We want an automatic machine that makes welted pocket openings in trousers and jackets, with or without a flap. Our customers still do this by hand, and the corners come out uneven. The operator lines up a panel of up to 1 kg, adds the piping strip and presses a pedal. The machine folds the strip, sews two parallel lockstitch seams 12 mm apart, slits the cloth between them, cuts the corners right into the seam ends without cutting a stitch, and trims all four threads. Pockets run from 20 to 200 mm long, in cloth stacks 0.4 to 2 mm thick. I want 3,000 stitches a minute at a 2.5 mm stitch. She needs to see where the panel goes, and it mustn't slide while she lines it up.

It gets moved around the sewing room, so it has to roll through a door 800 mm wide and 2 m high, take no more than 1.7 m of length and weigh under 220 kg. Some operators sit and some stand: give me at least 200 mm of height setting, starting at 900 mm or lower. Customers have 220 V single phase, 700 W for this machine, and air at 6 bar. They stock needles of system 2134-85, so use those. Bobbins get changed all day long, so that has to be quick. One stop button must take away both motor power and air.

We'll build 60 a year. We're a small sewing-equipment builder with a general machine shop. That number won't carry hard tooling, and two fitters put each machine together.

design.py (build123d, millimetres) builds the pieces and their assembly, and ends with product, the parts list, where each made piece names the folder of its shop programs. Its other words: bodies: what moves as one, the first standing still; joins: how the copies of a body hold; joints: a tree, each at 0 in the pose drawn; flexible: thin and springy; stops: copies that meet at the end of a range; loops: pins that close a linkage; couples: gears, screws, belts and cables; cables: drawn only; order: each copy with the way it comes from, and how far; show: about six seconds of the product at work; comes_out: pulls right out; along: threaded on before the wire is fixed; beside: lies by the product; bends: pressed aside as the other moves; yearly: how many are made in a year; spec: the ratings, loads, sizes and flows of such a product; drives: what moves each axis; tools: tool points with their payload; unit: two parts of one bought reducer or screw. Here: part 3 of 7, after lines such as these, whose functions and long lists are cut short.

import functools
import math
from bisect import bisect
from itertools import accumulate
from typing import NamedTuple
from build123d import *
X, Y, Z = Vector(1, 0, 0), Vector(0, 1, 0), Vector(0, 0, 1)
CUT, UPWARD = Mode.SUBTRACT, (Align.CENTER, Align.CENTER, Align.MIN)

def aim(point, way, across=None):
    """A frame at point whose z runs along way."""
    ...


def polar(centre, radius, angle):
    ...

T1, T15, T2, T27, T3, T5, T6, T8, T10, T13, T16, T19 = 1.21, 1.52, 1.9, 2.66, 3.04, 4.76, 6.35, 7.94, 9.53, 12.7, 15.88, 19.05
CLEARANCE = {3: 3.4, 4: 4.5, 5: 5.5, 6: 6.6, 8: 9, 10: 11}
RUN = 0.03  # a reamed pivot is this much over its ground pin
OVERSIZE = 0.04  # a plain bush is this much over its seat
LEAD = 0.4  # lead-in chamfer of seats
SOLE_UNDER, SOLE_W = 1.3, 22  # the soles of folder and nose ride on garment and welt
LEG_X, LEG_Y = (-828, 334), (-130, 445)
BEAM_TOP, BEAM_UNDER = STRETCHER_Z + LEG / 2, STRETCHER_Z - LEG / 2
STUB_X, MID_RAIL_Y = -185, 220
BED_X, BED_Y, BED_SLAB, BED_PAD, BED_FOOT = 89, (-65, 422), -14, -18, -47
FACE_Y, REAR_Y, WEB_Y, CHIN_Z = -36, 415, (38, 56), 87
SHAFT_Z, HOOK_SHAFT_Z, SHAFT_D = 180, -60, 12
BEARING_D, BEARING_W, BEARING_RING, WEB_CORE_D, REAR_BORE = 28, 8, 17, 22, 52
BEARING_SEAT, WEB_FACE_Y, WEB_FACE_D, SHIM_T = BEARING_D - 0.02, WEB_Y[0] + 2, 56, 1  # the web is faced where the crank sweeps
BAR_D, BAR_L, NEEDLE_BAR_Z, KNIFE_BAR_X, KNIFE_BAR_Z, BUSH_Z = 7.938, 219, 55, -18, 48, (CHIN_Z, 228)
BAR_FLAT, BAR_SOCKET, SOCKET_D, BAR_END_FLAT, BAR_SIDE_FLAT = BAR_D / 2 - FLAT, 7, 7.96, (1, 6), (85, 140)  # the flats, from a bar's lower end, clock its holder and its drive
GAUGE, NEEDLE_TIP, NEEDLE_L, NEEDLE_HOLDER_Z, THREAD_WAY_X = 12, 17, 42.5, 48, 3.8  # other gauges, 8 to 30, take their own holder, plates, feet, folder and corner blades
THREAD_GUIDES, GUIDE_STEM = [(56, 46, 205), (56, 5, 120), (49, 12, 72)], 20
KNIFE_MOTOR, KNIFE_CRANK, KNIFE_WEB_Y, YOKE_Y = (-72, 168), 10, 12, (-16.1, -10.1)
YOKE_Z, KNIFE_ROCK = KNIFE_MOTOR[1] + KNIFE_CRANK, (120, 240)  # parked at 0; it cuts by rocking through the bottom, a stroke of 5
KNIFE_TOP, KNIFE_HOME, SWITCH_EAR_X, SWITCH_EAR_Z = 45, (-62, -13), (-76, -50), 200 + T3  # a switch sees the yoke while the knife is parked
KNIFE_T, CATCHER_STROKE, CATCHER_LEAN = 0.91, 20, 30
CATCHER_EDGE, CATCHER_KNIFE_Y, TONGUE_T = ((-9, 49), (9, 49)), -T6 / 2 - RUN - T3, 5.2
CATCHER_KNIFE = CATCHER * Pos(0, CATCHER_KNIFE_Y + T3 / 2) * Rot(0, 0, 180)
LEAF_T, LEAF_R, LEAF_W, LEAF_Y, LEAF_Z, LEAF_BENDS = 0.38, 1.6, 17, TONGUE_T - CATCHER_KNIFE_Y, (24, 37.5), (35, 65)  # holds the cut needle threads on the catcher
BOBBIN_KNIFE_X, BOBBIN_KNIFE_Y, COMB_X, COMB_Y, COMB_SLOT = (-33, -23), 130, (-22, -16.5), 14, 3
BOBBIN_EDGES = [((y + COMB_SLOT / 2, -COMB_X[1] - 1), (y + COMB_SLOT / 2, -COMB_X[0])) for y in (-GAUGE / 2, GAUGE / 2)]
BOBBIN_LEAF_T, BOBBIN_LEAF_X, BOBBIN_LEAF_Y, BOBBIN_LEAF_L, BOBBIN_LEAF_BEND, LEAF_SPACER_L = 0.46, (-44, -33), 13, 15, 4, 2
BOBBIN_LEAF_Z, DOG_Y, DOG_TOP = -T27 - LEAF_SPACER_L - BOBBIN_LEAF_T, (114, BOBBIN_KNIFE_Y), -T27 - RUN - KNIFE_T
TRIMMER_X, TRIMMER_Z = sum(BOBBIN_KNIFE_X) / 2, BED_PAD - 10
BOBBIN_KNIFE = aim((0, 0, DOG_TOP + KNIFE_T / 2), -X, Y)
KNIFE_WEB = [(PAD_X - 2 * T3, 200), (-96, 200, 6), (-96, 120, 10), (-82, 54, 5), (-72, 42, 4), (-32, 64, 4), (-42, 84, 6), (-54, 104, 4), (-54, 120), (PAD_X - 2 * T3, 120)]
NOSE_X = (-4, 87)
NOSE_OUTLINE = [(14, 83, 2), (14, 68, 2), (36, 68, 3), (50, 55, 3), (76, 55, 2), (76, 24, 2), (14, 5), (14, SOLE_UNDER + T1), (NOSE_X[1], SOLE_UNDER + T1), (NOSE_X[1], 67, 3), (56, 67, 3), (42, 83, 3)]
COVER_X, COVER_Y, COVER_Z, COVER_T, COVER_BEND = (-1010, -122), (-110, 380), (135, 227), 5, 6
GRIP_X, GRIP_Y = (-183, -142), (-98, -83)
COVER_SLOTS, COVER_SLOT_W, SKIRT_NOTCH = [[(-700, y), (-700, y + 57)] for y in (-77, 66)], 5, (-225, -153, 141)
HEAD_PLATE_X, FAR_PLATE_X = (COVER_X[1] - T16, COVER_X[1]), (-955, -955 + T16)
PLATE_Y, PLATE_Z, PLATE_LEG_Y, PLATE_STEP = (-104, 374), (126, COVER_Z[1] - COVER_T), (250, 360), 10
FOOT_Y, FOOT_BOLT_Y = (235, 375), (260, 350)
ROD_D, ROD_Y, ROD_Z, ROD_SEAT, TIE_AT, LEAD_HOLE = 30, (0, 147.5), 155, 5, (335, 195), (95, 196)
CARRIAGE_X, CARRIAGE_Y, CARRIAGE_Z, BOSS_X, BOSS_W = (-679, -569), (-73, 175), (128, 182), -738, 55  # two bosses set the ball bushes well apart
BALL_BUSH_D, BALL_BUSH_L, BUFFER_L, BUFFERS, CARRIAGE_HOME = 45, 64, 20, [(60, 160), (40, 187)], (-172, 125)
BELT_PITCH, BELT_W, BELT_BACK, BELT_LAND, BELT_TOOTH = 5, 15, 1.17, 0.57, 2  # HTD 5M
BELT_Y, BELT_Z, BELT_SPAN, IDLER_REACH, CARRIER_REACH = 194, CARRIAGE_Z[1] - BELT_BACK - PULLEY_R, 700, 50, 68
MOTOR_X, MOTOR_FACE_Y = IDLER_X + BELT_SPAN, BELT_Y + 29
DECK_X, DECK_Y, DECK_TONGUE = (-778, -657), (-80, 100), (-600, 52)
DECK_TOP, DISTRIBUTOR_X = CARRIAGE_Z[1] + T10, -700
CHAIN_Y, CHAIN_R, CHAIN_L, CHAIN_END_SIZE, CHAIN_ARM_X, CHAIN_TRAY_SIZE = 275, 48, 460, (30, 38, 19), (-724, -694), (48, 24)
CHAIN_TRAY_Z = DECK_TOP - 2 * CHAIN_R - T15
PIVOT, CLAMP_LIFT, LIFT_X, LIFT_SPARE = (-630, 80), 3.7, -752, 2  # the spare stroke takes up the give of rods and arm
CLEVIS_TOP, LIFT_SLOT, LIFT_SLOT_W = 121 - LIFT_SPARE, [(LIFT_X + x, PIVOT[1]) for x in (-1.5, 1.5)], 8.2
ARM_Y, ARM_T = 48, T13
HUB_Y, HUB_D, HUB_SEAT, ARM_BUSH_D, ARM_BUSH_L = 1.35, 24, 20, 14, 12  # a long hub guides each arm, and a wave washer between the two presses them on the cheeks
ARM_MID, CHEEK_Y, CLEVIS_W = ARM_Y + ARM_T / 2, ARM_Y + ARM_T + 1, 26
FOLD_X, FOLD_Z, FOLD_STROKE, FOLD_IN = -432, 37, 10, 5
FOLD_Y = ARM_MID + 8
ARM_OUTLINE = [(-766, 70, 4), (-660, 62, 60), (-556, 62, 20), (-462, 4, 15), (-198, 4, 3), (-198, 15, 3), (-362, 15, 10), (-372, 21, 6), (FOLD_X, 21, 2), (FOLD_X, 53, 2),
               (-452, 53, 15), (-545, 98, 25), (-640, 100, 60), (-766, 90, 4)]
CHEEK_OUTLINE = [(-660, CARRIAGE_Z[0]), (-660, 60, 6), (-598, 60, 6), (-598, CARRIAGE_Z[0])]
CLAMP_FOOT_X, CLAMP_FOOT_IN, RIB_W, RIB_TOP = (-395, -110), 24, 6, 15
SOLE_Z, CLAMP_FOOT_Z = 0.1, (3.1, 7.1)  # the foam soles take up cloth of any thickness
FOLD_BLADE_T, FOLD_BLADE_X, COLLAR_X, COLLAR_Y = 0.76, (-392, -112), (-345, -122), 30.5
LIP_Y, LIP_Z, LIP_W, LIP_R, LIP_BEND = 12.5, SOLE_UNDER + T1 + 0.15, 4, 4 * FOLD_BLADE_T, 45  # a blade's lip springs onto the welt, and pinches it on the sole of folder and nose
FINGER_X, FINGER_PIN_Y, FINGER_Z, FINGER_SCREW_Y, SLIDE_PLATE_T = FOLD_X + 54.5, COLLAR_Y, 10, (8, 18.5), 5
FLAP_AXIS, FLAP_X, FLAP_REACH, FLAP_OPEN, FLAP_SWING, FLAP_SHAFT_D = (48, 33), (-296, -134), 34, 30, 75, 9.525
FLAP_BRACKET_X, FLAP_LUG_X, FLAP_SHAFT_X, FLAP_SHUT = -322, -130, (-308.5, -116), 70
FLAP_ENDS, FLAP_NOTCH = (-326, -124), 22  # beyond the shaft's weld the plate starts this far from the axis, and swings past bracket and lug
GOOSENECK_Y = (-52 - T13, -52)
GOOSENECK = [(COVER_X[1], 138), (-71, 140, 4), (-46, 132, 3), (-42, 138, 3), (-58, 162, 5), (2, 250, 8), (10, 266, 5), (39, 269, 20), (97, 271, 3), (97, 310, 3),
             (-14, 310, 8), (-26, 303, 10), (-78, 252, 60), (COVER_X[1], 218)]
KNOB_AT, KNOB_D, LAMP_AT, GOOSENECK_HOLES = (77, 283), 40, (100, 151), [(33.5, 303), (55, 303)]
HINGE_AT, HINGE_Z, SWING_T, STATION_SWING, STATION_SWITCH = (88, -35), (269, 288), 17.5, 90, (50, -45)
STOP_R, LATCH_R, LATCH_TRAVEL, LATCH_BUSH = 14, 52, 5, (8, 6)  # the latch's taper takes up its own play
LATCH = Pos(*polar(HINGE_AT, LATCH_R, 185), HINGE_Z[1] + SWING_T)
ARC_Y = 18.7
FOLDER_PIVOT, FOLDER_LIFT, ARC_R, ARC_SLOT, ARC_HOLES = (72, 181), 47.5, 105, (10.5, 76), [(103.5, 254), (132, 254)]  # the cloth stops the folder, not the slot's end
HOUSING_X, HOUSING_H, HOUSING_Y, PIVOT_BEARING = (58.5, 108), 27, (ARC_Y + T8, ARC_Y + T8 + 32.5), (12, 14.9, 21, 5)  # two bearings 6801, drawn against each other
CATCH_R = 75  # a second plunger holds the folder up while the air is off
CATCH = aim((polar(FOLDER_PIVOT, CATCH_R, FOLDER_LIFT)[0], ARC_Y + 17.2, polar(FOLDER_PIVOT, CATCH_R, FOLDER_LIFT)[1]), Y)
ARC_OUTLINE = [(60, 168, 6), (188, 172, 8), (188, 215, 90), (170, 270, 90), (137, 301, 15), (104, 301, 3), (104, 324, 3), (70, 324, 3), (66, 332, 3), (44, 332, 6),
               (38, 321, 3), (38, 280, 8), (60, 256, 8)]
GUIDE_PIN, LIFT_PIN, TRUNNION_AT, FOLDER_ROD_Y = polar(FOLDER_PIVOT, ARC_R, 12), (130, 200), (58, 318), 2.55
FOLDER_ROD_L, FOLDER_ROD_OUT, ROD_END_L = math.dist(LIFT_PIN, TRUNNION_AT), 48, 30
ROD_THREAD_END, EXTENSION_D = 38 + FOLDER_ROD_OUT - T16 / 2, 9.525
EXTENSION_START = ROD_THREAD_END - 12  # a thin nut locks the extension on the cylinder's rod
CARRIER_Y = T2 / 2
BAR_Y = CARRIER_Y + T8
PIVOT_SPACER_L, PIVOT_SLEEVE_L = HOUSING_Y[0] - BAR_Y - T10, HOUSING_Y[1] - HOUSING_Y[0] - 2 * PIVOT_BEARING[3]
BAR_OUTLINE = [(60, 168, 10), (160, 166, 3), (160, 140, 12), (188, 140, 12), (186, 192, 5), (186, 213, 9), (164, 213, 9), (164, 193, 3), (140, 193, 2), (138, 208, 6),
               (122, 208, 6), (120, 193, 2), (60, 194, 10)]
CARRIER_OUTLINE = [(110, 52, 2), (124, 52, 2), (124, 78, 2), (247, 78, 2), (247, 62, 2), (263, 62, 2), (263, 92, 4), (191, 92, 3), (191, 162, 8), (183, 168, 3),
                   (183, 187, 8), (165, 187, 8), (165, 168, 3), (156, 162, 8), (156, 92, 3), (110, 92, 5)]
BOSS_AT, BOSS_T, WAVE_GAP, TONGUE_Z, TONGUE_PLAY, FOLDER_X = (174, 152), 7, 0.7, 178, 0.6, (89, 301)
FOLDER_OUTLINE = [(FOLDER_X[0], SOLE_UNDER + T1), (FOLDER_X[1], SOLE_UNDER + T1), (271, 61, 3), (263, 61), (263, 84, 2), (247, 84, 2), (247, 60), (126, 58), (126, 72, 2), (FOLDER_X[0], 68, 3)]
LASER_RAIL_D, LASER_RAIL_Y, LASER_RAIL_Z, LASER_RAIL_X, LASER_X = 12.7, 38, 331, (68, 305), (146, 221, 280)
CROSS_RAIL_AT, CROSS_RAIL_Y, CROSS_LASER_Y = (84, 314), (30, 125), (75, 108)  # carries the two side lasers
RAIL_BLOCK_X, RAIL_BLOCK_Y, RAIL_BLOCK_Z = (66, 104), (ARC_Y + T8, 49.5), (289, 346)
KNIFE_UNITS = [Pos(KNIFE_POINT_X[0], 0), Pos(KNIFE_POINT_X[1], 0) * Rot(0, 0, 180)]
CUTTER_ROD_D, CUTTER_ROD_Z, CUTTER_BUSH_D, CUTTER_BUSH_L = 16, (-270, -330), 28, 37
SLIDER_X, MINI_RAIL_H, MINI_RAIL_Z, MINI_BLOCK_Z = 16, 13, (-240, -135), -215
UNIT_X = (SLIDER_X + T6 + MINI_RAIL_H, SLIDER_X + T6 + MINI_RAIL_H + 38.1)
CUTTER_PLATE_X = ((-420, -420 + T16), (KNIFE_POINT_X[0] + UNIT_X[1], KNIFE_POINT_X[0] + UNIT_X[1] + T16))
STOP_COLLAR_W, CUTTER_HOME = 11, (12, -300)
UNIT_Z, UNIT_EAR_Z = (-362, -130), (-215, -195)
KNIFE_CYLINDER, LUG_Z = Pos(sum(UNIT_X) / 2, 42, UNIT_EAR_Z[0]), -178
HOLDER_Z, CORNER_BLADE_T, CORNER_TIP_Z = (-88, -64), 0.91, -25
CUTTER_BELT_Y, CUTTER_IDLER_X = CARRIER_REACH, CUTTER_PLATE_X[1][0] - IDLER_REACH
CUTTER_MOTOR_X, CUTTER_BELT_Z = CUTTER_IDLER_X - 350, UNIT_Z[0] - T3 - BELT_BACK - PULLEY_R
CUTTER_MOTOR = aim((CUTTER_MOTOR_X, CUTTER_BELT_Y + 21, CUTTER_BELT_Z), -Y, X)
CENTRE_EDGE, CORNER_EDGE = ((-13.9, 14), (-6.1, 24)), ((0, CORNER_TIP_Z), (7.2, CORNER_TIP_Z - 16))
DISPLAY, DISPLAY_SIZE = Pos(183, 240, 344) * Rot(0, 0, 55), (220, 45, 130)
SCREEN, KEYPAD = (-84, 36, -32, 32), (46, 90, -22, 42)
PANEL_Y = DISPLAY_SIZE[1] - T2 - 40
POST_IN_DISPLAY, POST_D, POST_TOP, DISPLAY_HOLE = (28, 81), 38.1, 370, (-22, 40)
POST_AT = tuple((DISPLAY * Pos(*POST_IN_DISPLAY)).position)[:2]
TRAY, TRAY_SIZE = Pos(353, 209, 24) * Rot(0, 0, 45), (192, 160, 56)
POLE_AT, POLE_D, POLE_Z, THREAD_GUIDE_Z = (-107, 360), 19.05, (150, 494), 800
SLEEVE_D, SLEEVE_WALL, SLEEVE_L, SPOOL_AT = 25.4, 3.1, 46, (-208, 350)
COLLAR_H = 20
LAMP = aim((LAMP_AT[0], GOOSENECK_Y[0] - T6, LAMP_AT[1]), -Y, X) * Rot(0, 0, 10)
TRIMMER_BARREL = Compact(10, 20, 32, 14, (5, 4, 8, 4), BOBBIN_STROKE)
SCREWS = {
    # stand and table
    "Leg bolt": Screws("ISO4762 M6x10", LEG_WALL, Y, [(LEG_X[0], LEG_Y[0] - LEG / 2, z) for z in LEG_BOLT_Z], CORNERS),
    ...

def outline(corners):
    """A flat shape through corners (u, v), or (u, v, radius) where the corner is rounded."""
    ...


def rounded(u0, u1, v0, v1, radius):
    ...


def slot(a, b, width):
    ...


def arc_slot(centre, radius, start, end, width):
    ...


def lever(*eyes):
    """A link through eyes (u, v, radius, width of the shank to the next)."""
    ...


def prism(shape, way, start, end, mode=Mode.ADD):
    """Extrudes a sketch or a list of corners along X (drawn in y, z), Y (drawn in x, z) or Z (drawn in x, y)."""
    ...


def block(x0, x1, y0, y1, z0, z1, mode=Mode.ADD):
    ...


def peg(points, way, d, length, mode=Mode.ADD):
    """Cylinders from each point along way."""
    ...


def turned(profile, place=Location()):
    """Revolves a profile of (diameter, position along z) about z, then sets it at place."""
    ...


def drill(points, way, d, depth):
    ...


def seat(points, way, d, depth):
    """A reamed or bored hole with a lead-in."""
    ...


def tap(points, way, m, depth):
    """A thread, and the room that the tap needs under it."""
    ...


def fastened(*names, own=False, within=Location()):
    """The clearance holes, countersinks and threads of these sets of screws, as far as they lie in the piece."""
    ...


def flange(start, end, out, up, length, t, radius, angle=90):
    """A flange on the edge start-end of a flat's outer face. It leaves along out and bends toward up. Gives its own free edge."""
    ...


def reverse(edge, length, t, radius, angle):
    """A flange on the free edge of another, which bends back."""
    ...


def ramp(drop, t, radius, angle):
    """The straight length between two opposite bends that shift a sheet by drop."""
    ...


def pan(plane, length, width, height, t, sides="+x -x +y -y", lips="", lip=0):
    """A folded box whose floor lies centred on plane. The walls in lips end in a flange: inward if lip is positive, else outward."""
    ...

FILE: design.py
def make_needle_holder():
    top = NEEDLE_BAR_Z + BAR_SOCKET
    with BuildPart() as holder:  # for needles of system 2134-85, shank 2
        prism(rounded(-5.5, 8, -GAUGE / 2 - 5, GAUGE / 2 + 5, 2), Z, NEEDLE_HOLDER_Z, top)
        seat([(0, 0, top)], -Z, SOCKET_D, BAR_SOCKET + 0.6)  # the bar stops on the reamer's lead
        drill([(0, 0, top)], -Z, 6.5, top - NEEDLE_HOLDER_Z)
        for y in (-GAUGE / 2, GAUGE / 2):
            drill([(0, y, NEEDLE_HOLDER_Z)], Z, 2.05, NEEDLE_TIP + NEEDLE_L - NEEDLE_HOLDER_Z)  # its floor sets the needle's height
            drill([(THREAD_WAY_X, y, NEEDLE_HOLDER_Z)], Z, 2, top - NEEDLE_HOLDER_Z)
        fastened("Needle holder screw", "Needle set screw")
    return holder.part


def make_knife_yoke():
    with BuildPart() as yoke:
        prism([(KNIFE_MOTOR[0] - KNIFE_CRANK - 7, YOKE_Z - 7, 6), (KNIFE_BAR_X + 7, YOKE_Z - 7, 2), (KNIFE_BAR_X + 7, YOKE_Z + 7, 2), (KNIFE_MOTOR[0] - KNIFE_CRANK - 7, YOKE_Z + 7, 6)], Y, YOKE_Y[0], 6)
        block(-100, KNIFE_BAR_X - 7, YOKE_Y[1], 7, YOKE_Z - 7, YOKE_Z + 7, CUT)
        prism(slot((KNIFE_MOTOR[0] - KNIFE_CRANK - 0.5, YOKE_Z), (KNIFE_MOTOR[0] + KNIFE_CRANK + 0.5, YOKE_Z), 5.08), Y, *YOKE_Y, CUT)
        seat([(KNIFE_BAR_X, 0, YOKE_Z + 7)], -Z, 8, 14)
        fastened("Yoke screw")
    return yoke.part


def make_knife_eccentric():
    with BuildPart() as disc:
        turned([(5 + RUN, -10), (30, -10), (30, 0), (5 + RUN, 0)], aim((KNIFE_MOTOR[0], 0, KNIFE_MOTOR[1]), Y))
        drill([(KNIFE_MOTOR[0], -10, YOKE_Z)], Y, 4, 10)
        fastened("Eccentric set screw")
    return disc.part


def make_knife_holder():
    top, low = KNIFE_BAR_Z + BAR_SOCKET, KNIFE_TOP - 11
    with BuildPart() as holder:  # the blade stands against the step
        block(KNIFE_BAR_X - 5.5, -6, -5.5, 6, low, top)
        block(KNIFE_BAR_X - 5.5, -6, -5.5, KNIFE_T / 2, low, KNIFE_TOP, CUT)
        seat([(KNIFE_BAR_X, 0, top)], -Z, SOCKET_D, BAR_SOCKET)
        fastened("Knife holder screw", "Centre knife screw")
    return holder.part


def bevel(a, b, thickness, way, over=5):
    """Grinds the edge a-b of a blade that lies across Y to 25 degrees, and so much over its ends; way points into the blade. A negative thickness grinds the other face."""
    a, b, width = Vector(a[0], -thickness / 2, a[1]), Vector(b[0], -thickness / 2, b[1]), abs(thickness) / math.tan(math.radians(25))
    along = (b - a).normalized()
    inward = along.cross(Y) * way
    wedge = Plane(origin=a - along * over, x_dir=inward, z_dir=inward.cross(Y)) * outline([(0, 0), (width, thickness), (0, thickness)])
    extrude(wedge, amount=(b - a).length + 2 * over, dir=along, mode=CUT)


def make_centre_knife():
    with BuildPart() as knife:
        prism([*CENTRE_EDGE, (-6.1, KNIFE_TOP, 1), (-13.9, KNIFE_TOP, 1)], Y, -KNIFE_T / 2, KNIFE_T / 2)
        bevel(*CENTRE_EDGE, KNIFE_T, 1)
        fastened("Centre knife screw")
    return knife.part


def make_knife_bracket():
    with BuildPart() as bracket:
        prism(KNIFE_WEB, Y, KNIFE_WEB_Y, KNIFE_WEB_Y + T3)
        flange(*[(x, KNIFE_WEB_Y + T3, z) for x, z in (KNIFE_WEB[0], KNIFE_WEB[-1])], X, -Y, 18, T3, T3)
        flange(*[(x, KNIFE_WEB_Y + T3, SWITCH_EAR_Z - T3) for x in SWITCH_EAR_X], Z, -Y, 32, T3, T3)
        drill([(*KNIFE_HOME, SWITCH_EAR_Z)], Z, 8.4, T3)
        drill([(KNIFE_MOTOR[0], KNIFE_WEB_Y, KNIFE_MOTOR[1])], Y, 22.3, T3)  # NEMA 17
        fastened("Knife bracket screw", "Knife motor screw", "Catcher block screw")
    return bracket.part


def make_catcher_block():
    with BuildPart() as part:
        prism(rounded(-10, KNIFE_WEB_Y, -18, 18, 2), Z, 0, 12)
        for y in (CATCHER_KNIFE_Y, LEAF_Y):
            block(-10, KNIFE_WEB_Y, y - TONGUE_T, y, 12, 36)
        drill([(0, 0, 0)], Z, 12, 12)  # M12 x 1.25, the cylinder's nose
        fastened("Catcher block screw", "Catcher knife screw", "Catcher leaf screw", own=True)
    return part.part


def make_catcher_knife():
    (x0, _), (x1, _) = CATCHER_EDGE
    with BuildPart() as knife:
        prism([*CATCHER_EDGE, (x1, 20, 2), (x0, 20, 2)], Y, -T3 / 2, T3 / 2)
        bevel(*CATCHER_EDGE, T3, -1)
        fastened("Catcher knife screw", within=CATCHER_KNIFE)
    return knife.part


def make_catcher_leaf():
    (z0, z1), (down, back) = LEAF_Z, LEAF_BENDS
    with BuildPart() as leaf:
        prism([(-LEAF_W / 2, z1), (-LEAF_W / 2, z0, 2), (LEAF_W / 2, z0, 2), (LEAF_W / 2, z1)], Y, LEAF_Y, LEAF_Y + LEAF_T)
        edge = flange(*[(x, LEAF_Y + LEAF_T, z1) for x in (-LEAF_W / 2, LEAF_W / 2)], Z, -Y, ramp(LEAF_Y - T6 / 2, LEAF_T, LEAF_R, down), LEAF_T, LEAF_R, down)
        reverse(edge, 2.5, LEAF_T, LEAF_R, back)
        fastened("Catcher leaf screw", own=True)
    return leaf.part


def make_bobbin_knife():
    (back, side), (root, tip) = [[-x for x in pair] for pair in (BOBBIN_KNIFE_X, COMB_X)]
    with BuildPart() as knife:
        prism([(-COMB_Y, tip, 1), (COMB_Y, tip, 1), (COMB_Y, side, 1), (BOBBIN_KNIFE_Y, side, 1), (BOBBIN_KNIFE_Y, back, 1), (-COMB_Y, back, 1)], Y, -KNIFE_T / 2, KNIFE_T / 2)
        for a, b in BOBBIN_EDGES:
            block(a[0] - COMB_SLOT, a[0], -KNIFE_T, KNIFE_T, a[1], root, CUT)
            bevel(a, b, KNIFE_T, -1, over=0)
        fastened("Bobbin knife screw", within=BOBBIN_KNIFE)
    return knife.part


def make_bobbin_leaf():
    (x0, x1), y, t = BOBBIN_LEAF_X, BOBBIN_LEAF_Y, BOBBIN_LEAF_T
    with BuildPart() as leaf:  # it also presses the knife on the throat plate
        prism([(x1, -y), (x1, y), (x0, y, 3.2), (x0, -y, 3.2)], Z, BOBBIN_LEAF_Z, BOBBIN_LEAF_Z + t)
        flange((x1, -y, BOBBIN_LEAF_Z), (x1, y, BOBBIN_LEAF_Z), X, Z, BOBBIN_LEAF_L, t, 2, BOBBIN_LEAF_BEND)
        drill(SCREWS["Throat plate screw"].heads[:1], -Z, CLEARANCE[3], 6)
    return leaf.part


def make_knife_dog():
    with BuildPart() as dog:
        prism(rounded(*DOG_Y, TRIMMER_Z - 5, DOG_TOP, 1), X, TRIMMER_X - T10 / 2, TRIMMER_X + T10 / 2)
        drill([(TRIMMER_X, DOG_Y[0], TRIMMER_Z)], Y, TRIMMER_BARREL.rod[1], DOG_Y[1] - DOG_Y[0])
        fastened("Bobbin knife screw")
    return dog.part


def make_thread_catcher():
    with BuildPart() as catcher:  # each barb draws one needle thread up under the leaf and past the knife, which also keeps it from turning on its rod
        half = [(8.5, 18, 1), (8.5, 40), (5.8, 43, 1.25), (5.8, 48.6, 1.25), (8.5, 45.9), (8.5, 51), (3.5, 54), (3.5, 33, 2)]
        prism(half + [(-c[0], *c[1:]) for c in half[::-1]], Y, -T6 / 2, T6 / 2)
        tap([(0, 0, 18)], Z, 4, 11)
    return catcher.part


def make_nose_holder():
    with BuildPart() as holder:
        prism(rounded(8, 35, T2 / 2, 17.5, 2), Z, CHIN_Z - 19, CHIN_Z)
        drill(THREAD_GUIDES[2:], -X, 4.1, GUIDE_STEM + 0.5)
        fastened("Nose holder screw", "Nose screw")
    return holder.part


def make_folder_nose():
    with BuildPart() as nose:  # keeps the welt upright from the folder to the needles
        prism(NOSE_OUTLINE, Y, -T2 / 2, T2 / 2)
        for x, _, z in SCREWS["Nose screw"].heads:  # sets its sole to the cloth
            prism(slot((x, z - 1), (x, z + 1), CLEARANCE[3]), Y, -T2 / 2, T2 / 2, CUT)
        fastened("Photocell bolt")
    return nose.part


def make_nose_sole():
    with BuildPart() as sole:  # carries the fold on to the needles, and holds the work down round them
        prism([(NOSE_X[0], -SOLE_W / 2, 1.5), (NOSE_X[1], -SOLE_W / 2, 4), (NOSE_X[1], SOLE_W / 2, 4), (NOSE_X[0], SOLE_W / 2, 1.5)], Z, SOLE_UNDER, SOLE_UNDER + T1)
        for y in (-GAUGE / 2, GAUGE / 2):
            prism(slot((NOSE_X[0], y), (1.5, y), 2.4), Z, SOLE_UNDER, SOLE_UNDER + T1, CUT)
    return sole.part


def make_bearing_block():
    with BuildPart() as part:
        prism([(36, BED_PAD), (36, BED_PAD - 14), (19, BED_PAD - 14, 3.5), (19, HOOK_SHAFT_Z - 20, 14), (-19, HOOK_SHAFT_Z - 20, 14), (-19, BED_PAD - 14, 3.5), (-36, BED_PAD - 14), (-36, BED_PAD)], Y, 0, 16)
        drill([(0, 0, HOOK_SHAFT_Z)], Y, 22, 16)
        seat([(0, 16, HOOK_SHAFT_Z)], -Y, BEARING_SEAT, BEARING_W)
        fastened("Bearing block screw", own=True)
    return part.part


# ---- Transport
def end_plate(x0, x1, inner, way):
    (y0, y1), (z0, z1), (leg0, leg1) = PLATE_Y, PLATE_Z, PLATE_LEG_Y
    with BuildPart() as plate:
        prism([(y0, z0 + PLATE_STEP, 6), (-45, z0 + PLATE_STEP, 10), (-35, z0, 10), (leg0, z0, 30), (leg0, T13), (leg1, T13), (leg1, z0 - 20, 20), (y1, z0 + PLATE_STEP, 20), (y1, z1, 10), (y0, z1, 10)],
              X, x0, x1)
        seat([(inner, y, ROD_Z) for y in ROD_Y], way, ROD_D + RUN, ROD_SEAT)
        drill([(inner, *TIE_AT)], way, POLE_D + 0.25, ROD_SEAT)
        if way == X:
            drill([(x0, *BUFFERS[0])], X, 6, T16)
            drill([(x0, *LEAD_HOLE)], X, 20, T16)  # for the leads and tubes of the station
        else:
            drill([(x0, *BUFFERS[1])], X, 6, T16)
        fastened("End plate screw", "Head rod screw", "Far rod screw", "Motor plate screw", "Idler plate screw", "Cover screw", "Gooseneck screw", "Pole holder screw", "Switch holder screw",
                 "Head tray screw", "Far tray screw")
    return plate.part


def make_head_plate():
    return end_plate(*HEAD_PLATE_X, HEAD_PLATE_X[0], X)


def make_far_plate():
    return end_plate(*FAR_PLATE_X, FAR_PLATE_X[1], -X)


def foot(x0, x1):
    with BuildPart() as part:
        prism(rounded(x0, x1, *FOOT_Y, 8), Z, 0, T13)
        fastened("Foot bolt", "End plate screw")
    return part.part


def make_head_foot():
    return foot(STUB_X - 25, HEAD_PLATE_X[1] + 5)


def make_far_foot():
    return foot(FAR_PLATE_X[0] - 5, LEG_X[0] + 25)


def rod(x0, x1, y, z, d):
    """A rod between two end plates, with M8 in both ends."""
    with BuildPart() as part:
        peg([(x0 - ROD_SEAT, y, z)], X, d, x1 - x0 + 2 * ROD_SEAT)
        tap([(x0 - ROD_SEAT, y, z)], X, 8, 17)
        tap([(x1 + ROD_SEAT, y, z)], -X, 8, 17)
    return part.part


def make_guide_rod():
    return rod(FAR_PLATE_X[1], HEAD_PLATE_X[0], 0, ROD_Z, ROD_D)


def make_tie_rod():
    return rod(FAR_PLATE_X[1], HEAD_PLATE_X[0], *TIE_AT, POLE_D)


def make_switch_holder():
    x, y = CARRIAGE_HOME
    with BuildPart() as holder:  # the carriage passes over the switch, so a run onto the buffer does it no harm
        prism(rounded(x - 12, HEAD_PLATE_X[1], y - 15, y + 15, 3), Z, PLATE_Z[0] - T6, PLATE_Z[0])
        drill([(x, y, PLATE_Z[0])], -Z, 8, T6)  # M8 x 1
        fastened("Switch holder screw")
    return holder.part


def make_motor_plate():
    with BuildPart() as plate:
        prism([(HEAD_PLATE_X[0], BELT_Z - 45), (HEAD_PLATE_X[0], BELT_Z + 45), (MOTOR_X - 45, BELT_Z + 45, 6), (MOTOR_X - 45, BELT_Z - 45, 6)], Y, MOTOR_FACE_Y - T10, MOTOR_FACE_Y)
        seat([(MOTOR_X, MOTOR_FACE_Y, BELT_Z)], -Y, 73.1, T10)  # NEMA 34
        fastened("Motor plate screw", "Carriage motor screw")
    return plate.part


def make_idler_plate():
    with BuildPart() as plate:
        prism([(-IDLER_REACH, -20), (22, -20, 8), (22, 20, 8), (-IDLER_REACH, 20)], Y, 12, 12 + T10)
        prism(slot((-5, 0), (5, 0), CLEARANCE[8]), Y, 12, 12 + T10, CUT)  # tensions the belt
        fastened("Idler plate screw", own=True)
    return plate.part


def make_belt_carrier():
    with BuildPart() as carrier:
        prism(rounded(-17, 17, -CARRIER_REACH - 10, 18, 3), Z, -T3, 0)
        fastened("Carrier screw", "Belt clamp screw", own=True)
    return carrier.part


def make_belt_clamp():
    with BuildPart() as clamp:
        prism(rounded(-15.5, 15.5, -17.5, 17.5, 2), Z, 0, T8)
        block(-15.5, 15.5, -BELT_W / 2 - 0.5, BELT_W / 2 + 0.5, 0, BELT_BACK + BELT_LAND - 0.1, CUT)
        for k in range(-3, 3):  # HTD 5M teeth
            prism(slot(((k + 0.5) * BELT_PITCH, -BELT_W / 2), ((k + 0.5) * BELT_PITCH, BELT_W / 2), 3.2), Z, 0, BELT_BACK + BELT_LAND + BELT_TOOTH + 0.1, CUT)
        fastened("Belt clamp screw", own=True)
    return clamp.part


def make_carriage():
    (x0, x1), (y0, y1), half = CARRIAGE_X, CARRIAGE_Y, BOSS_W / 2
    with BuildPart() as carriage:
        prism([(x1, y0, 3), (x1, y1, 3), (BOSS_X, y1, 2), (BOSS_X, y1 - BOSS_W, 2), (x0, y1 - BOSS_W, 10), (x0, half, 10), (BOSS_X, half, 2), (BOSS_X, -half, 2), (x0, -half, 10), (x0, y0, 3)],
              Z, *CARRIAGE_Z)
        prism(rounded(-650, -585, 76, 108, 10), Z, *CARRIAGE_Z, CUT)
        drill([(BOSS_X, y, ROD_Z) for y in ROD_Y], X, ROD_D + 3, x1 - BOSS_X)
        for x, way in ((BOSS_X, X), (x1, -X)):
            seat([(x, y, ROD_Z) for y in ROD_Y], way, BALL_BUSH_D + RUN, BALL_BUSH_L)
        fastened("Cheek screw", "Deck screw", "Carrier screw")
    return carriage.part


def make_deck():
    (x0, x1), (y0, y1), (x2, y), (arm0, arm1), end = DECK_X, DECK_Y, DECK_TONGUE, CHAIN_ARM_X, CHAIN_Y + CHAIN_END_SIZE[1] / 2 + 2
    with BuildPart() as deck:
        prism([(*corner, 5) for corner in ((x0, y0), (x1, y0), (x1, -y), (x2, -y), (x2, y), (x1, y), (x1, y1), (arm1, y1), (arm1, end), (arm0, end), (arm0, y1), (x0, y1))], Z, CARRIAGE_Z[1], DECK_TOP)
        fastened("Deck screw", "Lift cylinder screw", "Distributor screw", "Chain end screw")
    return deck.part


def make_chain_tray():
    x0, x1 = FAR_PLATE_X[1], HEAD_PLATE_X[0]
    with BuildPart() as tray:
        pan(Plane(origin=((x0 + x1) / 2, CHAIN_Y, CHAIN_TRAY_Z)), x1 - x0, *CHAIN_TRAY_SIZE, T15)
        fastened("Head tray screw", "Far tray screw", "Chain end bolt")
    return tray.part


def make_cheek():
    with BuildPart() as cheek:
        prism(CHEEK_OUTLINE, Y, CHEEK_Y, CHEEK_Y + T10)
        seat([(PIVOT[0], CHEEK_Y + T10, PIVOT[1])], -Y, SHAFT_D + RUN, T10)
        fastened("Cheek screw")
    return cheek.part


def make_pivot_shaft():
    half = CHEEK_Y + T10
    with BuildPart() as part:
        peg([(PIVOT[0], -half, PIVOT[1])], Y, SHAFT_D, 2 * half)
        chamfer(part.edges().filter_by(GeomType.CIRCLE), LEAD)
        fastened("Pivot screw")
    return part.part


def make_arm_hub():
    end, tight, mouth = ARM_Y + ARM_T, HUB_SEAT + OVERSIZE, 0.8
    with BuildPart() as hub:
        turned([(ARM_BUSH_D, HUB_Y + mouth), (ARM_BUSH_D + 2 * mouth, HUB_Y), (HUB_D, HUB_Y), (HUB_D, ARM_Y), (tight, ARM_Y), (tight, end - LEAD), (tight - 2 * LEAD, end), (ARM_BUSH_D + 2 * mouth, end),
                (ARM_BUSH_D, end - mouth)])
    return hub.part


def make_clamp_arm():
    with BuildPart() as arm:
        prism(ARM_OUTLINE, Y, ARM_Y, ARM_Y + ARM_T)
        prism(slot(*LIFT_SLOT, LIFT_SLOT_W), Y, ARM_Y, ARM_Y + ARM_T, CUT)
        seat([(PIVOT[0], ARM_Y + ARM_T, PIVOT[1])], -Y, HUB_SEAT, ARM_T)
        drill(SCREWS["Clamp foot screw"].heads, -Y, 5.2, ARM_T)  # wide: the foot is set flat on the cloth, with the air on
        fastened("Fold cylinder screw", "Flap bracket screw")
    return arm.part


def make_clevis():
    with BuildPart() as clevis:
        prism(rounded(ARM_MID - CLEVIS_W / 2, ARM_MID + CLEVIS_W / 2, PIVOT[1] - 11, CLEVIS_TOP, 2), X, LIFT_X - T19 / 2, LIFT_X + T19 / 2)
        prism(slot((ARM_MID, PIVOT[1] - 11), (ARM_MID, PIVOT[1] + 15), ARM_T + 0.8), X, LIFT_X - T19 / 2, LIFT_X + T19 / 2, CUT)
        drill([(LIFT_X, ARM_MID + CLEVIS_W / 2, PIVOT[1])], -Y, 7.98, CLEVIS_W)
        tap([(LIFT_X, ARM_MID, CLEVIS_TOP)], -Z, 8, 13)
    return clevis.part


def clamp_foot(side):
    with BuildPart() as part:
        prism(rounded(*CLAMP_FOOT_X, *sorted((side * CLAMP_FOOT_IN, side * ARM_Y)), 2), Z, CLAMP_FOOT_Z[0], RIB_TOP)
        block(*CLAMP_FOOT_X, *sorted((0, side * (ARM_Y - RIB_W))), CLAMP_FOOT_Z[1], RIB_TOP, CUT)
        x, y = FINGER_X + T8 / 2, FINGER_PIN_Y
        prism(slot((x, side * y), (x + FOLD_STROKE, side * y), 7), Z, CLAMP_FOOT_Z[1] - 2.5, RIB_TOP, CUT)  # room for the finger's pin
        fastened("Clamp foot screw", "Collar screw", "Flap lug screw")
    return part.part


def make_far_clamp_foot():
    return clamp_foot(1)


def make_near_clamp_foot():
    return clamp_foot(-1)


def make_clamp_sole():
    with BuildPart() as sole:
        prism(rounded(CLAMP_FOOT_X[0] + 30, CLAMP_FOOT_X[1] - 1, CLAMP_FOOT_IN + 0.5, ARM_Y - 1, 3), Z, SOLE_Z, CLAMP_FOOT_Z[0])
    return sole.part

def fold_blade(side):
    (x0, x1), t, z0, back = FOLD_BLADE_X, FOLD_BLADE_T, CLAMP_FOOT_Z[1], ARM_Y - RIB_W - 0.5
    slope = ramp(z0 - LIP_Z, t, LIP_R, LIP_BEND)
    root = LIP_Y + LIP_W + slope * math.cos(math.radians(LIP_BEND)) + (2 * LIP_R + t) * math.sin(math.radians(LIP_BEND))
    with BuildPart() as blade:
        prism([(x0, side * root), (x1, side * root), (x1, side * back, 2), (x0, side * back, 2)], Z, z0, z0 + t)
        edge = flange((x0, side * root, z0 + t), (x1, side * root, z0 + t), -Y * side, -Z, slope, t, LIP_R, LIP_BEND)
        reverse(edge, LIP_W, t, LIP_R, LIP_BEND)
        for x in COLLAR_X:
            prism(slot((x, side * COLLAR_Y), (x - FOLD_STROKE, side * (COLLAR_Y + FOLD_IN)), 6.2), Z, z0, z0 + t, CUT)
        prism(slot(*[(FINGER_X + T8 / 2, side * (FINGER_PIN_Y + y)) for y in (-0.5, FOLD_IN + 0.5)], 4.2), Z, z0, z0 + t, CUT)
    return blade.part


def make_fold_blade():
    return fold_blade(1)


def make_near_fold_blade():
    return fold_blade(-1)


def make_guide_collar():
    with BuildPart() as collar:
        turned([(CLEARANCE[3], 0), (6, 0), (6, FOLD_BLADE_T + 0.06), (9.5, FOLD_BLADE_T + 0.06), (9.5, 2.2), (CLEARANCE[3], 2.2)])
    return collar.part


def make_fold_finger():
    with BuildPart() as finger:
        prism([(FINGER_PIN_Y - 5, FINGER_Z, 1), (FINGER_PIN_Y + 5, FINGER_Z, 1), (FINGER_PIN_Y + 7, FOLD_Z - 7, 5), (FOLD_Y, FOLD_Z - 7, 5), (FOLD_Y, FOLD_Z + 7, 5), (FINGER_PIN_Y - 5, FOLD_Z + 7, 8)],
              X, FINGER_X, FINGER_X + T8)
        drill([(FINGER_X + T8 / 2, FINGER_PIN_Y, FINGER_Z)], Z, 3.98, 9)
        fastened("Finger screw")
    return finger.part


def make_flap_bracket():
    (y, z), outer = FLAP_AXIS, ARM_Y + ARM_T
    with BuildPart() as bracket:
        prism([(outer, RIB_TOP), (outer, 4), (outer + 8, 4), (outer + 8, z + 14, 6), (y - 17, z + 14, 6), (y - 17, z - 9, 4), (y - 6, RIB_TOP)], X, FLAP_BRACKET_X, FLAP_BRACKET_X + T13)
        drill([(FLAP_BRACKET_X, y, z)], X, 5.5, T13)
        fastened("Flap bracket screw", "Flap actuator screw")
    return bracket.part


def make_flap_lug():
    y, z = FLAP_AXIS
    with BuildPart() as lug:
        prism([(ARM_Y, RIB_TOP), (ARM_Y, 4), (ARM_Y + 8, 4), (ARM_Y + 8, z + 8, 6), (y - 8, z + 8, 6), (y - 8, z - 8, 4), (y - 6, RIB_TOP)], X, FLAP_LUG_X, FLAP_LUG_X + T13)
        seat([(FLAP_LUG_X, y, z)], X, 9.6, T13)
        fastened("Flap lug screw")
    return lug.part


def make_flap_shaft():
    with BuildPart() as part:
        peg([(0, 0, FLAP_SHAFT_X[0])], Z, FLAP_SHAFT_D, FLAP_SHAFT_X[1] - FLAP_SHAFT_X[0])
        drill([(0, 0, FLAP_SHAFT_X[0])], Z, 4 + RUN, 13)
        fastened("Flap set screw", own=True)
    return part.part


def make_flap_plate():
    with BuildPart() as plate:
        prism([(FLAP_SHAFT_D / 2, FLAP_X[0]), (FLAP_NOTCH, FLAP_X[0], 3), (FLAP_NOTCH, FLAP_ENDS[0], 1), (FLAP_REACH, FLAP_ENDS[0], 1), (FLAP_REACH, FLAP_ENDS[1], 1),
               (FLAP_NOTCH, FLAP_ENDS[1], 1), (FLAP_NOTCH, FLAP_X[1], 3), (FLAP_SHAFT_D / 2, FLAP_X[1])], Y, -T1 / 2, T1 / 2)
    return plate.part


def make_cover():
    bend, top = COVER_BEND + COVER_T, COVER_Z[1]
    with BuildPart() as cover:
        block(*COVER_X, COVER_Y[0] + bend, COVER_Y[1] - bend, top - COVER_T, top)
        for y, out in ((COVER_Y[0] + bend, -Y), (COVER_Y[1] - bend, Y)):
            flange((COVER_X[0], y, top), (COVER_X[1], y, top), out, -Z, top - COVER_Z[0] - bend, COVER_T, COVER_BEND)
        drill(SCREWS["Cover screw"].heads, -Z, 9.5, COVER_T)  # wide, so that the acrylic can grow
        for a, b in COVER_SLOTS:
            prism(slot(a, b, COVER_SLOT_W), Z, top - COVER_T, top, CUT)
        prism(rounded(*SKIRT_NOTCH[:2], COVER_Z[0] - 10, SKIRT_NOTCH[2], 4), Y, COVER_Y[0], COVER_Y[0] + COVER_T, CUT)
    return cover.part


def make_cover_grip():
    with BuildPart() as grip:
        prism(rounded(*GRIP_X, *GRIP_Y, 2), Z, COVER_Z[1], COVER_Z[1] + COVER_T)
    return grip.part


# ---- Gooseneck and folding station
def make_gooseneck():
    with BuildPart() as neck:
        prism(GOOSENECK, Y, *GOOSENECK_Y)
        drill([(KNOB_AT[0], GOOSENECK_Y[0], KNOB_AT[1])], Y, 8, T13)
        drill([(x, GOOSENECK_Y[0], z) for x, z in GOOSENECK_HOLES], Y, 4, T13)
        fastened("Gooseneck screw", "Hinge block screw")
    return neck.part


def make_lamp_arm():
    tip = (LAMP * Pos(0, -4)).position
    with BuildPart() as arm:
        prism(lever((tip.X, tip.Z, 8, 15), (*KNOB_AT, 11)), Y, GOOSENECK_Y[0] - T6, GOOSENECK_Y[0])
        drill([(KNOB_AT[0], GOOSENECK_Y[0], KNOB_AT[1])], -Y, CLEARANCE[8], T6)
        fastened("Lamp screw")
    return arm.part


def make_hinge_block():
    with BuildPart() as part:
        prism([(19, GOOSENECK_Y[1]), (97, GOOSENECK_Y[1]), (97, -5, 6), (76, -5, 6), (53, -30, 8), (31, -30, 6), (19, -36, 4)], Z, *HINGE_Z)
        seat([LATCH.position - Z * SWING_T], -Z, LATCH_BUSH[0] - 0.02, T19)
        drill([(*HINGE_AT, HINGE_Z[1])], -Z, 10, T19)
        drill([(*polar(HINGE_AT, STOP_R, 90), HINGE_Z[1])], -Z, 4.98, 10)
        drill([(*STATION_SWITCH, HINGE_Z[1])], -Z, 8, T19)
        fastened("Hinge block screw")
    return part.part


def make_swing_arm():
    x, y = HINGE_AT
    with BuildPart() as arm:
        prism([(x - 61, y - 14, 6), (x + 16, y - 14, 13), (x + 16, ARC_Y), (x - 24, ARC_Y), (x - 24, 9, 2), (x - 4, 9, 6), (x - 4, y + 27, 6), (x - 22, y + 11, 6), (x - 61, y + 5, 6)],
              Z, HINGE_Z[1], HINGE_Z[1] + SWING_T)
        seat([(x, y, HINGE_Z[1] + SWING_T)], -Z, 12 + RUN, SWING_T)
        drill([LATCH.position], -Z, 10, SWING_T)  # M10 x 1
        prism(arc_slot(HINGE_AT, STOP_R, 90, 90 + STATION_SWING, 5.1), Z, HINGE_Z[1], HINGE_Z[1] + 8, CUT)
        fastened("Arc plate screw")
    return arm.part


def make_arc_plate():
    with BuildPart() as plate:
        prism(ARC_OUTLINE, Y, ARC_Y, ARC_Y + T8)
        prism(arc_slot(FOLDER_PIVOT, ARC_R, *ARC_SLOT, 12.4), Y, ARC_Y, ARC_Y + T8, CUT)
        drill([(FOLDER_PIVOT[0], ARC_Y, FOLDER_PIVOT[1])], Y, 17, T8)
        drill([(x, ARC_Y, z) for x, z in ARC_HOLES], Y, 4, T8)
        drill([CATCH.position], -Y, 10, 20)  # M10 x 1
        seat([(TRUNNION_AT[0], ARC_Y + T8, TRUNNION_AT[1])], -Y, 10, T8)
        fastened("Arc plate screw", "Rail block screw", "Housing screw")
    return plate.part


def make_pivot_housing():
    (x, z), (_, _, d, width) = FOLDER_PIVOT, PIVOT_BEARING
    with BuildPart() as housing:
        prism(rounded(*HOUSING_X, z - HOUSING_H / 2, z + HOUSING_H / 2, 6), Y, *HOUSING_Y)
        drill([(x, HOUSING_Y[0], z)], Y, d - 2, HOUSING_Y[1] - HOUSING_Y[0])
        for y, way in zip(HOUSING_Y, (Y, -Y)):
            seat([(x, y, z)], way, d - 0.02, width)
        fastened("Housing screw")
    return housing.part


def make_pivot_spacer():
    with BuildPart() as spacer:
        turned([(12.1, 0), (14.8, 0), (14.8, PIVOT_SPACER_L), (12.1, PIVOT_SPACER_L)])
    return spacer.part


def make_pivot_sleeve():
    with BuildPart() as sleeve:  # between the inner rings; faced at assembly, until the bearings have no play
        turned([(12.1, 0), (14.8, 0), (14.8, PIVOT_SLEEVE_L), (12.1, PIVOT_SLEEVE_L)])
    return sleeve.part


def make_trunnion():
    back = ARC_Y - 0.1 - FOLDER_ROD_Y
    with BuildPart() as part:
        prism(rounded(-12, back, -12, 12, 2), Z, -T16 / 2, T16 / 2)
        drill([(0, 0, -T16 / 2)], Z, 16, T16)  # M16 x 1.5, the cylinder's nose
        drill([(back, 0, 0)], -X, 5, back - 4)
    return part.part


def make_rod_extension():
    start, end = EXTENSION_START, FOLDER_ROD_L - ROD_END_L
    with BuildPart() as part:
        peg([(0, 0, start)], Z, EXTENSION_D, end - start)
        tap([(0, 0, start)], Z, 6, 14)
        tap([(0, 0, end)], -Z, 6, 14)
    return part.part


def make_folder_bar():
    with BuildPart() as bar:
        prism(BAR_OUTLINE, Y, BAR_Y, BAR_Y + T10)
        drill([(x, BAR_Y, z) for x, z in (FOLDER_PIVOT, GUIDE_PIN)], Y, 8, T10)
        drill([(FOLDER_PIVOT[0] + CATCH_R, BAR_Y, FOLDER_PIVOT[1])], Y, 5.1, T10)
        drill([(BOSS_AT[0], BAR_Y, TONGUE_Z)], Y, 6, T10)
        drill([(LIFT_PIN[0], BAR_Y, LIFT_PIN[1])], Y, 5, T10)
        fastened("Boss screw")
    return bar.part


def make_folder_carrier():
    with BuildPart() as carrier:
        prism(CARRIER_OUTLINE, Y, CARRIER_Y, BAR_Y)
        seat([(BOSS_AT[0], CARRIER_Y, BOSS_AT[1])], Y, 10 + RUN, T8)
        drill([(BOSS_AT[0], CARRIER_Y, TONGUE_Z)], Y, 8 + TONGUE_PLAY, T8)
        fastened("Folder blade screw")
    return carrier.part


def make_pivot_boss():
    with BuildPart() as boss:
        turned([(CLEARANCE[6], -WAVE_GAP - T8), (10, -WAVE_GAP - T8), (10, 0), (24, 0), (24, BOSS_T - 1), (22, BOSS_T), (CLEARANCE[6], BOSS_T)], aim((BOSS_AT[0], CARRIER_Y - WAVE_GAP, BOSS_AT[1]), -Y))
        fastened("Boss screw")
    return boss.part


def make_folder_blade():
    with BuildPart() as blade:
        prism(FOLDER_OUTLINE, Y, -T2 / 2, T2 / 2)
        for x, _, z in SCREWS["Folder blade screw"].heads:  # sets the sole to the cloth
            prism(slot((x, z - 1), (x, z + 1), CLEARANCE[4]), Y, -T2 / 2, T2 / 2, CUT)
    return blade.part


def make_folder_sole():
    with BuildPart() as sole:
        prism(rounded(*FOLDER_X, -SOLE_W / 2, SOLE_W / 2, 4), Z, SOLE_UNDER, SOLE_UNDER + T1)
    return sole.part


def make_rail_block():
    (x0, x1), (z0, z1) = RAIL_BLOCK_X, RAIL_BLOCK_Z
    with BuildPart() as part:
        prism([(x0, z0, 3), (x1, z0, 3), (x1, z1, 8), (x0, z1, 8)], Y, *RAIL_BLOCK_Y)
        seat([(RAIL_BLOCK_X[1], LASER_RAIL_Y, LASER_RAIL_Z)], -X, LASER_RAIL_D + 0.1, RAIL_BLOCK_X[1] - RAIL_BLOCK_X[0])
        seat([(CROSS_RAIL_AT[0], RAIL_BLOCK_Y[1], CROSS_RAIL_AT[1])], -Y, LASER_RAIL_D + 0.1, RAIL_BLOCK_Y[1] - RAIL_BLOCK_Y[0])
        fastened("Arc plate screw", "Rail block screw", "Rail set screw", "Cross rail set screw")
    return part.part


def make_laser_rail():
    with BuildPart() as rail:
        peg([(LASER_RAIL_X[0], LASER_RAIL_Y, LASER_RAIL_Z)], X, LASER_RAIL_D, LASER_RAIL_X[1] - LASER_RAIL_X[0])
    return rail.part


def make_cross_laser_rail():
    with BuildPart() as rail:
        peg([(CROSS_RAIL_AT[0], CROSS_RAIL_Y[0], CROSS_RAIL_AT[1])], Y, LASER_RAIL_D, CROSS_RAIL_Y[1] - CROSS_RAIL_Y[0])
    return rail.part


def make_laser_clamp():
    tip = -LASER_RAIL_Y - 10.5
    with BuildPart() as clamp:
        prism([(11, -22, 3), (11, 14, 5), (tip, 14, 3), (tip, -9, 3), (-11, -9, 5), (-11, -22, 3)], X, -T16 / 2, T16 / 2)
        drill([(T16 / 2, 0, 0)], -X, LASER_RAIL_D + 0.04, T16)
        block(-T16 / 2, T16 / 2, -2.5, 2.5, -22, 0, CUT)
        drill([(0, -LASER_RAIL_Y, 14)], -Z, 10.1, 23)
        fastened("Laser clamp screw", "Laser set screw", own=True)
    return clamp.part


# ---- Corner cutter
def cutter_plate(x0, x1, inner, way):
    with BuildPart() as plate:
        prism([(-25, BEAM_TOP), (25, BEAM_TOP), (95, CUTTER_BELT_Z - 30, 10), (95, CUTTER_BELT_Z + 30, 8), (24, CUTTER_BELT_Z + 30, 10), (24, -250, 12), (-25, -250, 12)], X, x0, x1)
        seat([(inner, 0, z) for z in CUTTER_ROD_Z], way, CUTTER_ROD_D + RUN, ROD_SEAT)
        if way == -X:
            prism(rounded(CUTTER_BELT_Y - 11, CUTTER_BELT_Y + 10, CUTTER_BELT_Z - 21, CUTTER_BELT_Z + 21, 5), X, x0, x1, CUT)
            drill([(x0, *CUTTER_HOME)], X, 8, T16)
        fastened("Cutter bolt", "Left cutter rod screw", "Right cutter rod screw", "Fixed unit screw", "Cutter motor plate screw", "Idler plate screw")
    return plate.part


def make_left_cutter_plate():
    return cutter_plate(*CUTTER_PLATE_X[0], CUTTER_PLATE_X[0][1], -X)


def make_right_cutter_plate():
    return cutter_plate(*CUTTER_PLATE_X[1], CUTTER_PLATE_X[1][0], X)


def make_cutter_rod():
    return rod(CUTTER_PLATE_X[0][1], CUTTER_PLATE_X[1][0], 0, 0, CUTTER_ROD_D)


def make_cutter_motor_plate():
    x, y, z = CUTTER_MOTOR.position
    with BuildPart() as plate:
        prism([(CUTTER_PLATE_X[0][0], z - 30), (CUTTER_PLATE_X[0][0], z + 30), (x - 30, z + 30, 5), (x - 30, z - 30, 5)], Y, y - T10, y)
        seat([(x, y, z)], -Y, 38.2, T10)  # NEMA 23
        fastened("Cutter motor plate screw", "Cutter motor screw")
    return plate.part


def make_knife_carriage():
    (z0, z1), (ear0, ear1) = UNIT_Z, UNIT_EAR_Z
    with BuildPart() as unit:
        prism([(-20, z0, 2), (20, z0, 2), (20, ear0, 7.5), (60, ear0, 2), (60, ear1, 2), (20, ear1, 7.5), (20, z1, 4), (-20, z1, 4)], X, *UNIT_X)
        seat([(UNIT_X[0], 0, z) for z in CUTTER_ROD_Z], X, CUTTER_BUSH_D + RUN, UNIT_X[1] - UNIT_X[0])
        drill([KNIFE_CYLINDER.position], Z, 22, ear1 - ear0)  # M22 x 1.5, the cylinder's nose
        fastened("Knife rail screw", own=True)
        fastened("Fixed unit screw", within=KNIFE_UNITS[0])
        fastened("Cutter carrier screw", within=KNIFE_UNITS[1])
    return unit.part


def make_knife_slider():
    with BuildPart() as slider:
        prism([(-15, -229, 3), (15, -229, 3), (15, -187, 5), (56, -187, 3), (56, -169, 3), (15, -150, 10), (11, HOLDER_Z[1], 2), (-11, HOLDER_Z[1], 2), (-15, -150)], X, SLIDER_X, SLIDER_X + T6)
        drill(SCREWS["Blade holder screw"].heads, -X, 4.2, T6)
        fastened("Slider screw", "Knife lug screw", own=True)
    return slider.part


def make_knife_lug():
    x, y, _ = KNIFE_CYLINDER.position
    with BuildPart() as lug:
        prism([(SLIDER_X + T6, y - 12), (x + 10, y - 12, 8), (x + 10, y + 12, 8), (SLIDER_X + T6, y + 12)], Z, LUG_Z - T13 / 2, LUG_Z + T13 / 2)
        drill([(x, y, LUG_Z - T13 / 2)], Z, 8, T13)
        fastened("Knife lug screw", own=True)
    return lug.part


def make_blade_holder():
    with BuildPart() as holder:  # its V spreads the blades to the seam ends
        prism([(0.3, -0.3), (0.3, 0.3), (11, 11), (SLIDER_X, 11), (SLIDER_X, -11), (11, -11)], Z, *HOLDER_Z)
        fastened("Blade holder screw", own=True)
        fastened("Corner blade screw", within=KNIFE_UNITS[0])
    return holder.part


def corner_blade(side):
    with BuildPart() as blade:  # the edges of a pair lie on the inner side of their V, and end short of the seams
        prism([*CORNER_EDGE, (CORNER_EDGE[1][0], HOLDER_Z[1] + 4, 2), (14, HOLDER_Z[1], 2), (14, HOLDER_Z[0], 1), (0, HOLDER_Z[0], 1)], Y, -CORNER_BLADE_T / 2, CORNER_BLADE_T / 2)
        bevel(*CORNER_EDGE, side * CORNER_BLADE_T, -1)
        fastened("Corner blade screw", own=True)
    return blade.part


def make_corner_blade():
    return corner_blade(1)


def make_opposite_corner_blade():
    return corner_blade(-1)


# ---- Display, tray and thread stand
def make_post_foot():
    x, y = POST_AT
    with BuildPart() as part:
        prism(rounded(x - 35, x + 35, y - 35, y + 35, 6), Z, 0, T6)
        drill([(x, y, 0)], Z, 20, T6)
        fastened("Post screw")
    return part.part


def make_display_post():
    with BuildPart() as post:
        peg([(*POST_AT, T6)], Z, POST_D, POST_TOP - T6)
        drill([(*POST_AT, T6)], Z, POST_D - 2 * T2, POST_TOP)
    return post.part


def make_display_clamp():
    x, y = POST_IN_DISPLAY
    with BuildPart() as clamp:
        half = [(40, DISPLAY_SIZE[1]), (40, DISPLAY_SIZE[1] + 15, 3), (25, DISPLAY_SIZE[1] + 15, 6), (25, y + 36, 3)]
        prism([(x + c[0], *c[1:]) for c in half] + [(x - c[0], *c[1:]) for c in half[::-1]], Z, -T19 / 2, T19 / 2)
        drill([(x, y, -T19 / 2)], Z, POST_D + 0.04, T19)
        block(x - 2.5, x + 2.5, y, y + 36, -T19 / 2, T19 / 2, CUT)
        fastened("Display clamp screw", "Display case screw", own=True)
    return clamp.part


def make_display_case():
    width, depth, height = DISPLAY_SIZE
    with BuildPart() as case:
        pan(Plane(origin=(0, depth, 0), x_dir=X, z_dir=-Y), width, height, depth, T2)
        drill([(DISPLAY_HOLE[0], depth, DISPLAY_HOLE[1])], -Y, 20, T2)
        fastened("Display case screw", "Panel spacer screw", own=True)
    return case.part


def make_display_panel():
    width, _, height = DISPLAY_SIZE
    with BuildPart() as panel:
        prism(rounded(5 - width / 2, width / 2 - 5, 5 - height / 2, height / 2 - 5, 2), Y, PANEL_Y - T2, PANEL_Y)
        prism(rounded(*SCREEN, 2), Y, PANEL_Y - T2, PANEL_Y, CUT)
        prism(slot((KEYPAD[0] + 12, 10), (KEYPAD[1] - 12, 10), 4), Y, PANEL_Y - T2, PANEL_Y, CUT)  # for the keypad's tail
        fastened("Panel screw", own=True)
    return panel.part


def make_tray():
    width, depth, height = TRAY_SIZE
    with BuildPart() as tray:
        pan(Plane(origin=(0, depth / 2, 0)), width, depth, height, T1, "+x -x +y")
        flange((2 * T1 - width / 2, 2 * T1, T1), (width / 2 - 2 * T1, 2 * T1, T1), -Y, -Z, 10, T1, T1)
        fastened("Tray screw", own=True)
    return tray.part


def make_pole_holder():
    x, y = POLE_AT
    with BuildPart() as holder:
        prism([(HEAD_PLATE_X[1], y - 24), (x + 16, y - 24, 5), (x + 16, y + 14, 5), (HEAD_PLATE_X[1], y + 14)], Z, 152, 178)
        seat([(x, y, 178)], -Z, POLE_D + 0.15, 26)
        fastened("Pole holder screw", "Pole set screw")
    return holder.part


def make_thread_pole():
    with BuildPart() as pole:
        peg([(*POLE_AT, POLE_Z[0])], Z, POLE_D, POLE_Z[1] - POLE_Z[0])
        drill([(*POLE_AT, POLE_Z[0])], Z, POLE_D - 2 * T2, POLE_Z[1] - POLE_Z[0])
    return pole.part


def make_pole_sleeve():
    with BuildPart() as sleeve:
        peg([(*POLE_AT, POLE_Z[1] - SLEEVE_L / 2)], Z, SLEEVE_D, SLEEVE_L)
        drill([(*POLE_AT, POLE_Z[1] - SLEEVE_L / 2)], Z, SLEEVE_D - 2 * SLEEVE_WALL, SLEEVE_L)
        fastened("Sleeve set screw")
    return sleeve.part


def make_pole_collar():
    with BuildPart() as collar:
        turned([(POLE_D + 0.15, 0), (40, 0), (42, 1), (42, COLLAR_H), (POLE_D + 0.15, COLLAR_H)])
        fastened("Collar thumb screw", "Pole collar screw", own=True)
    return collar.part
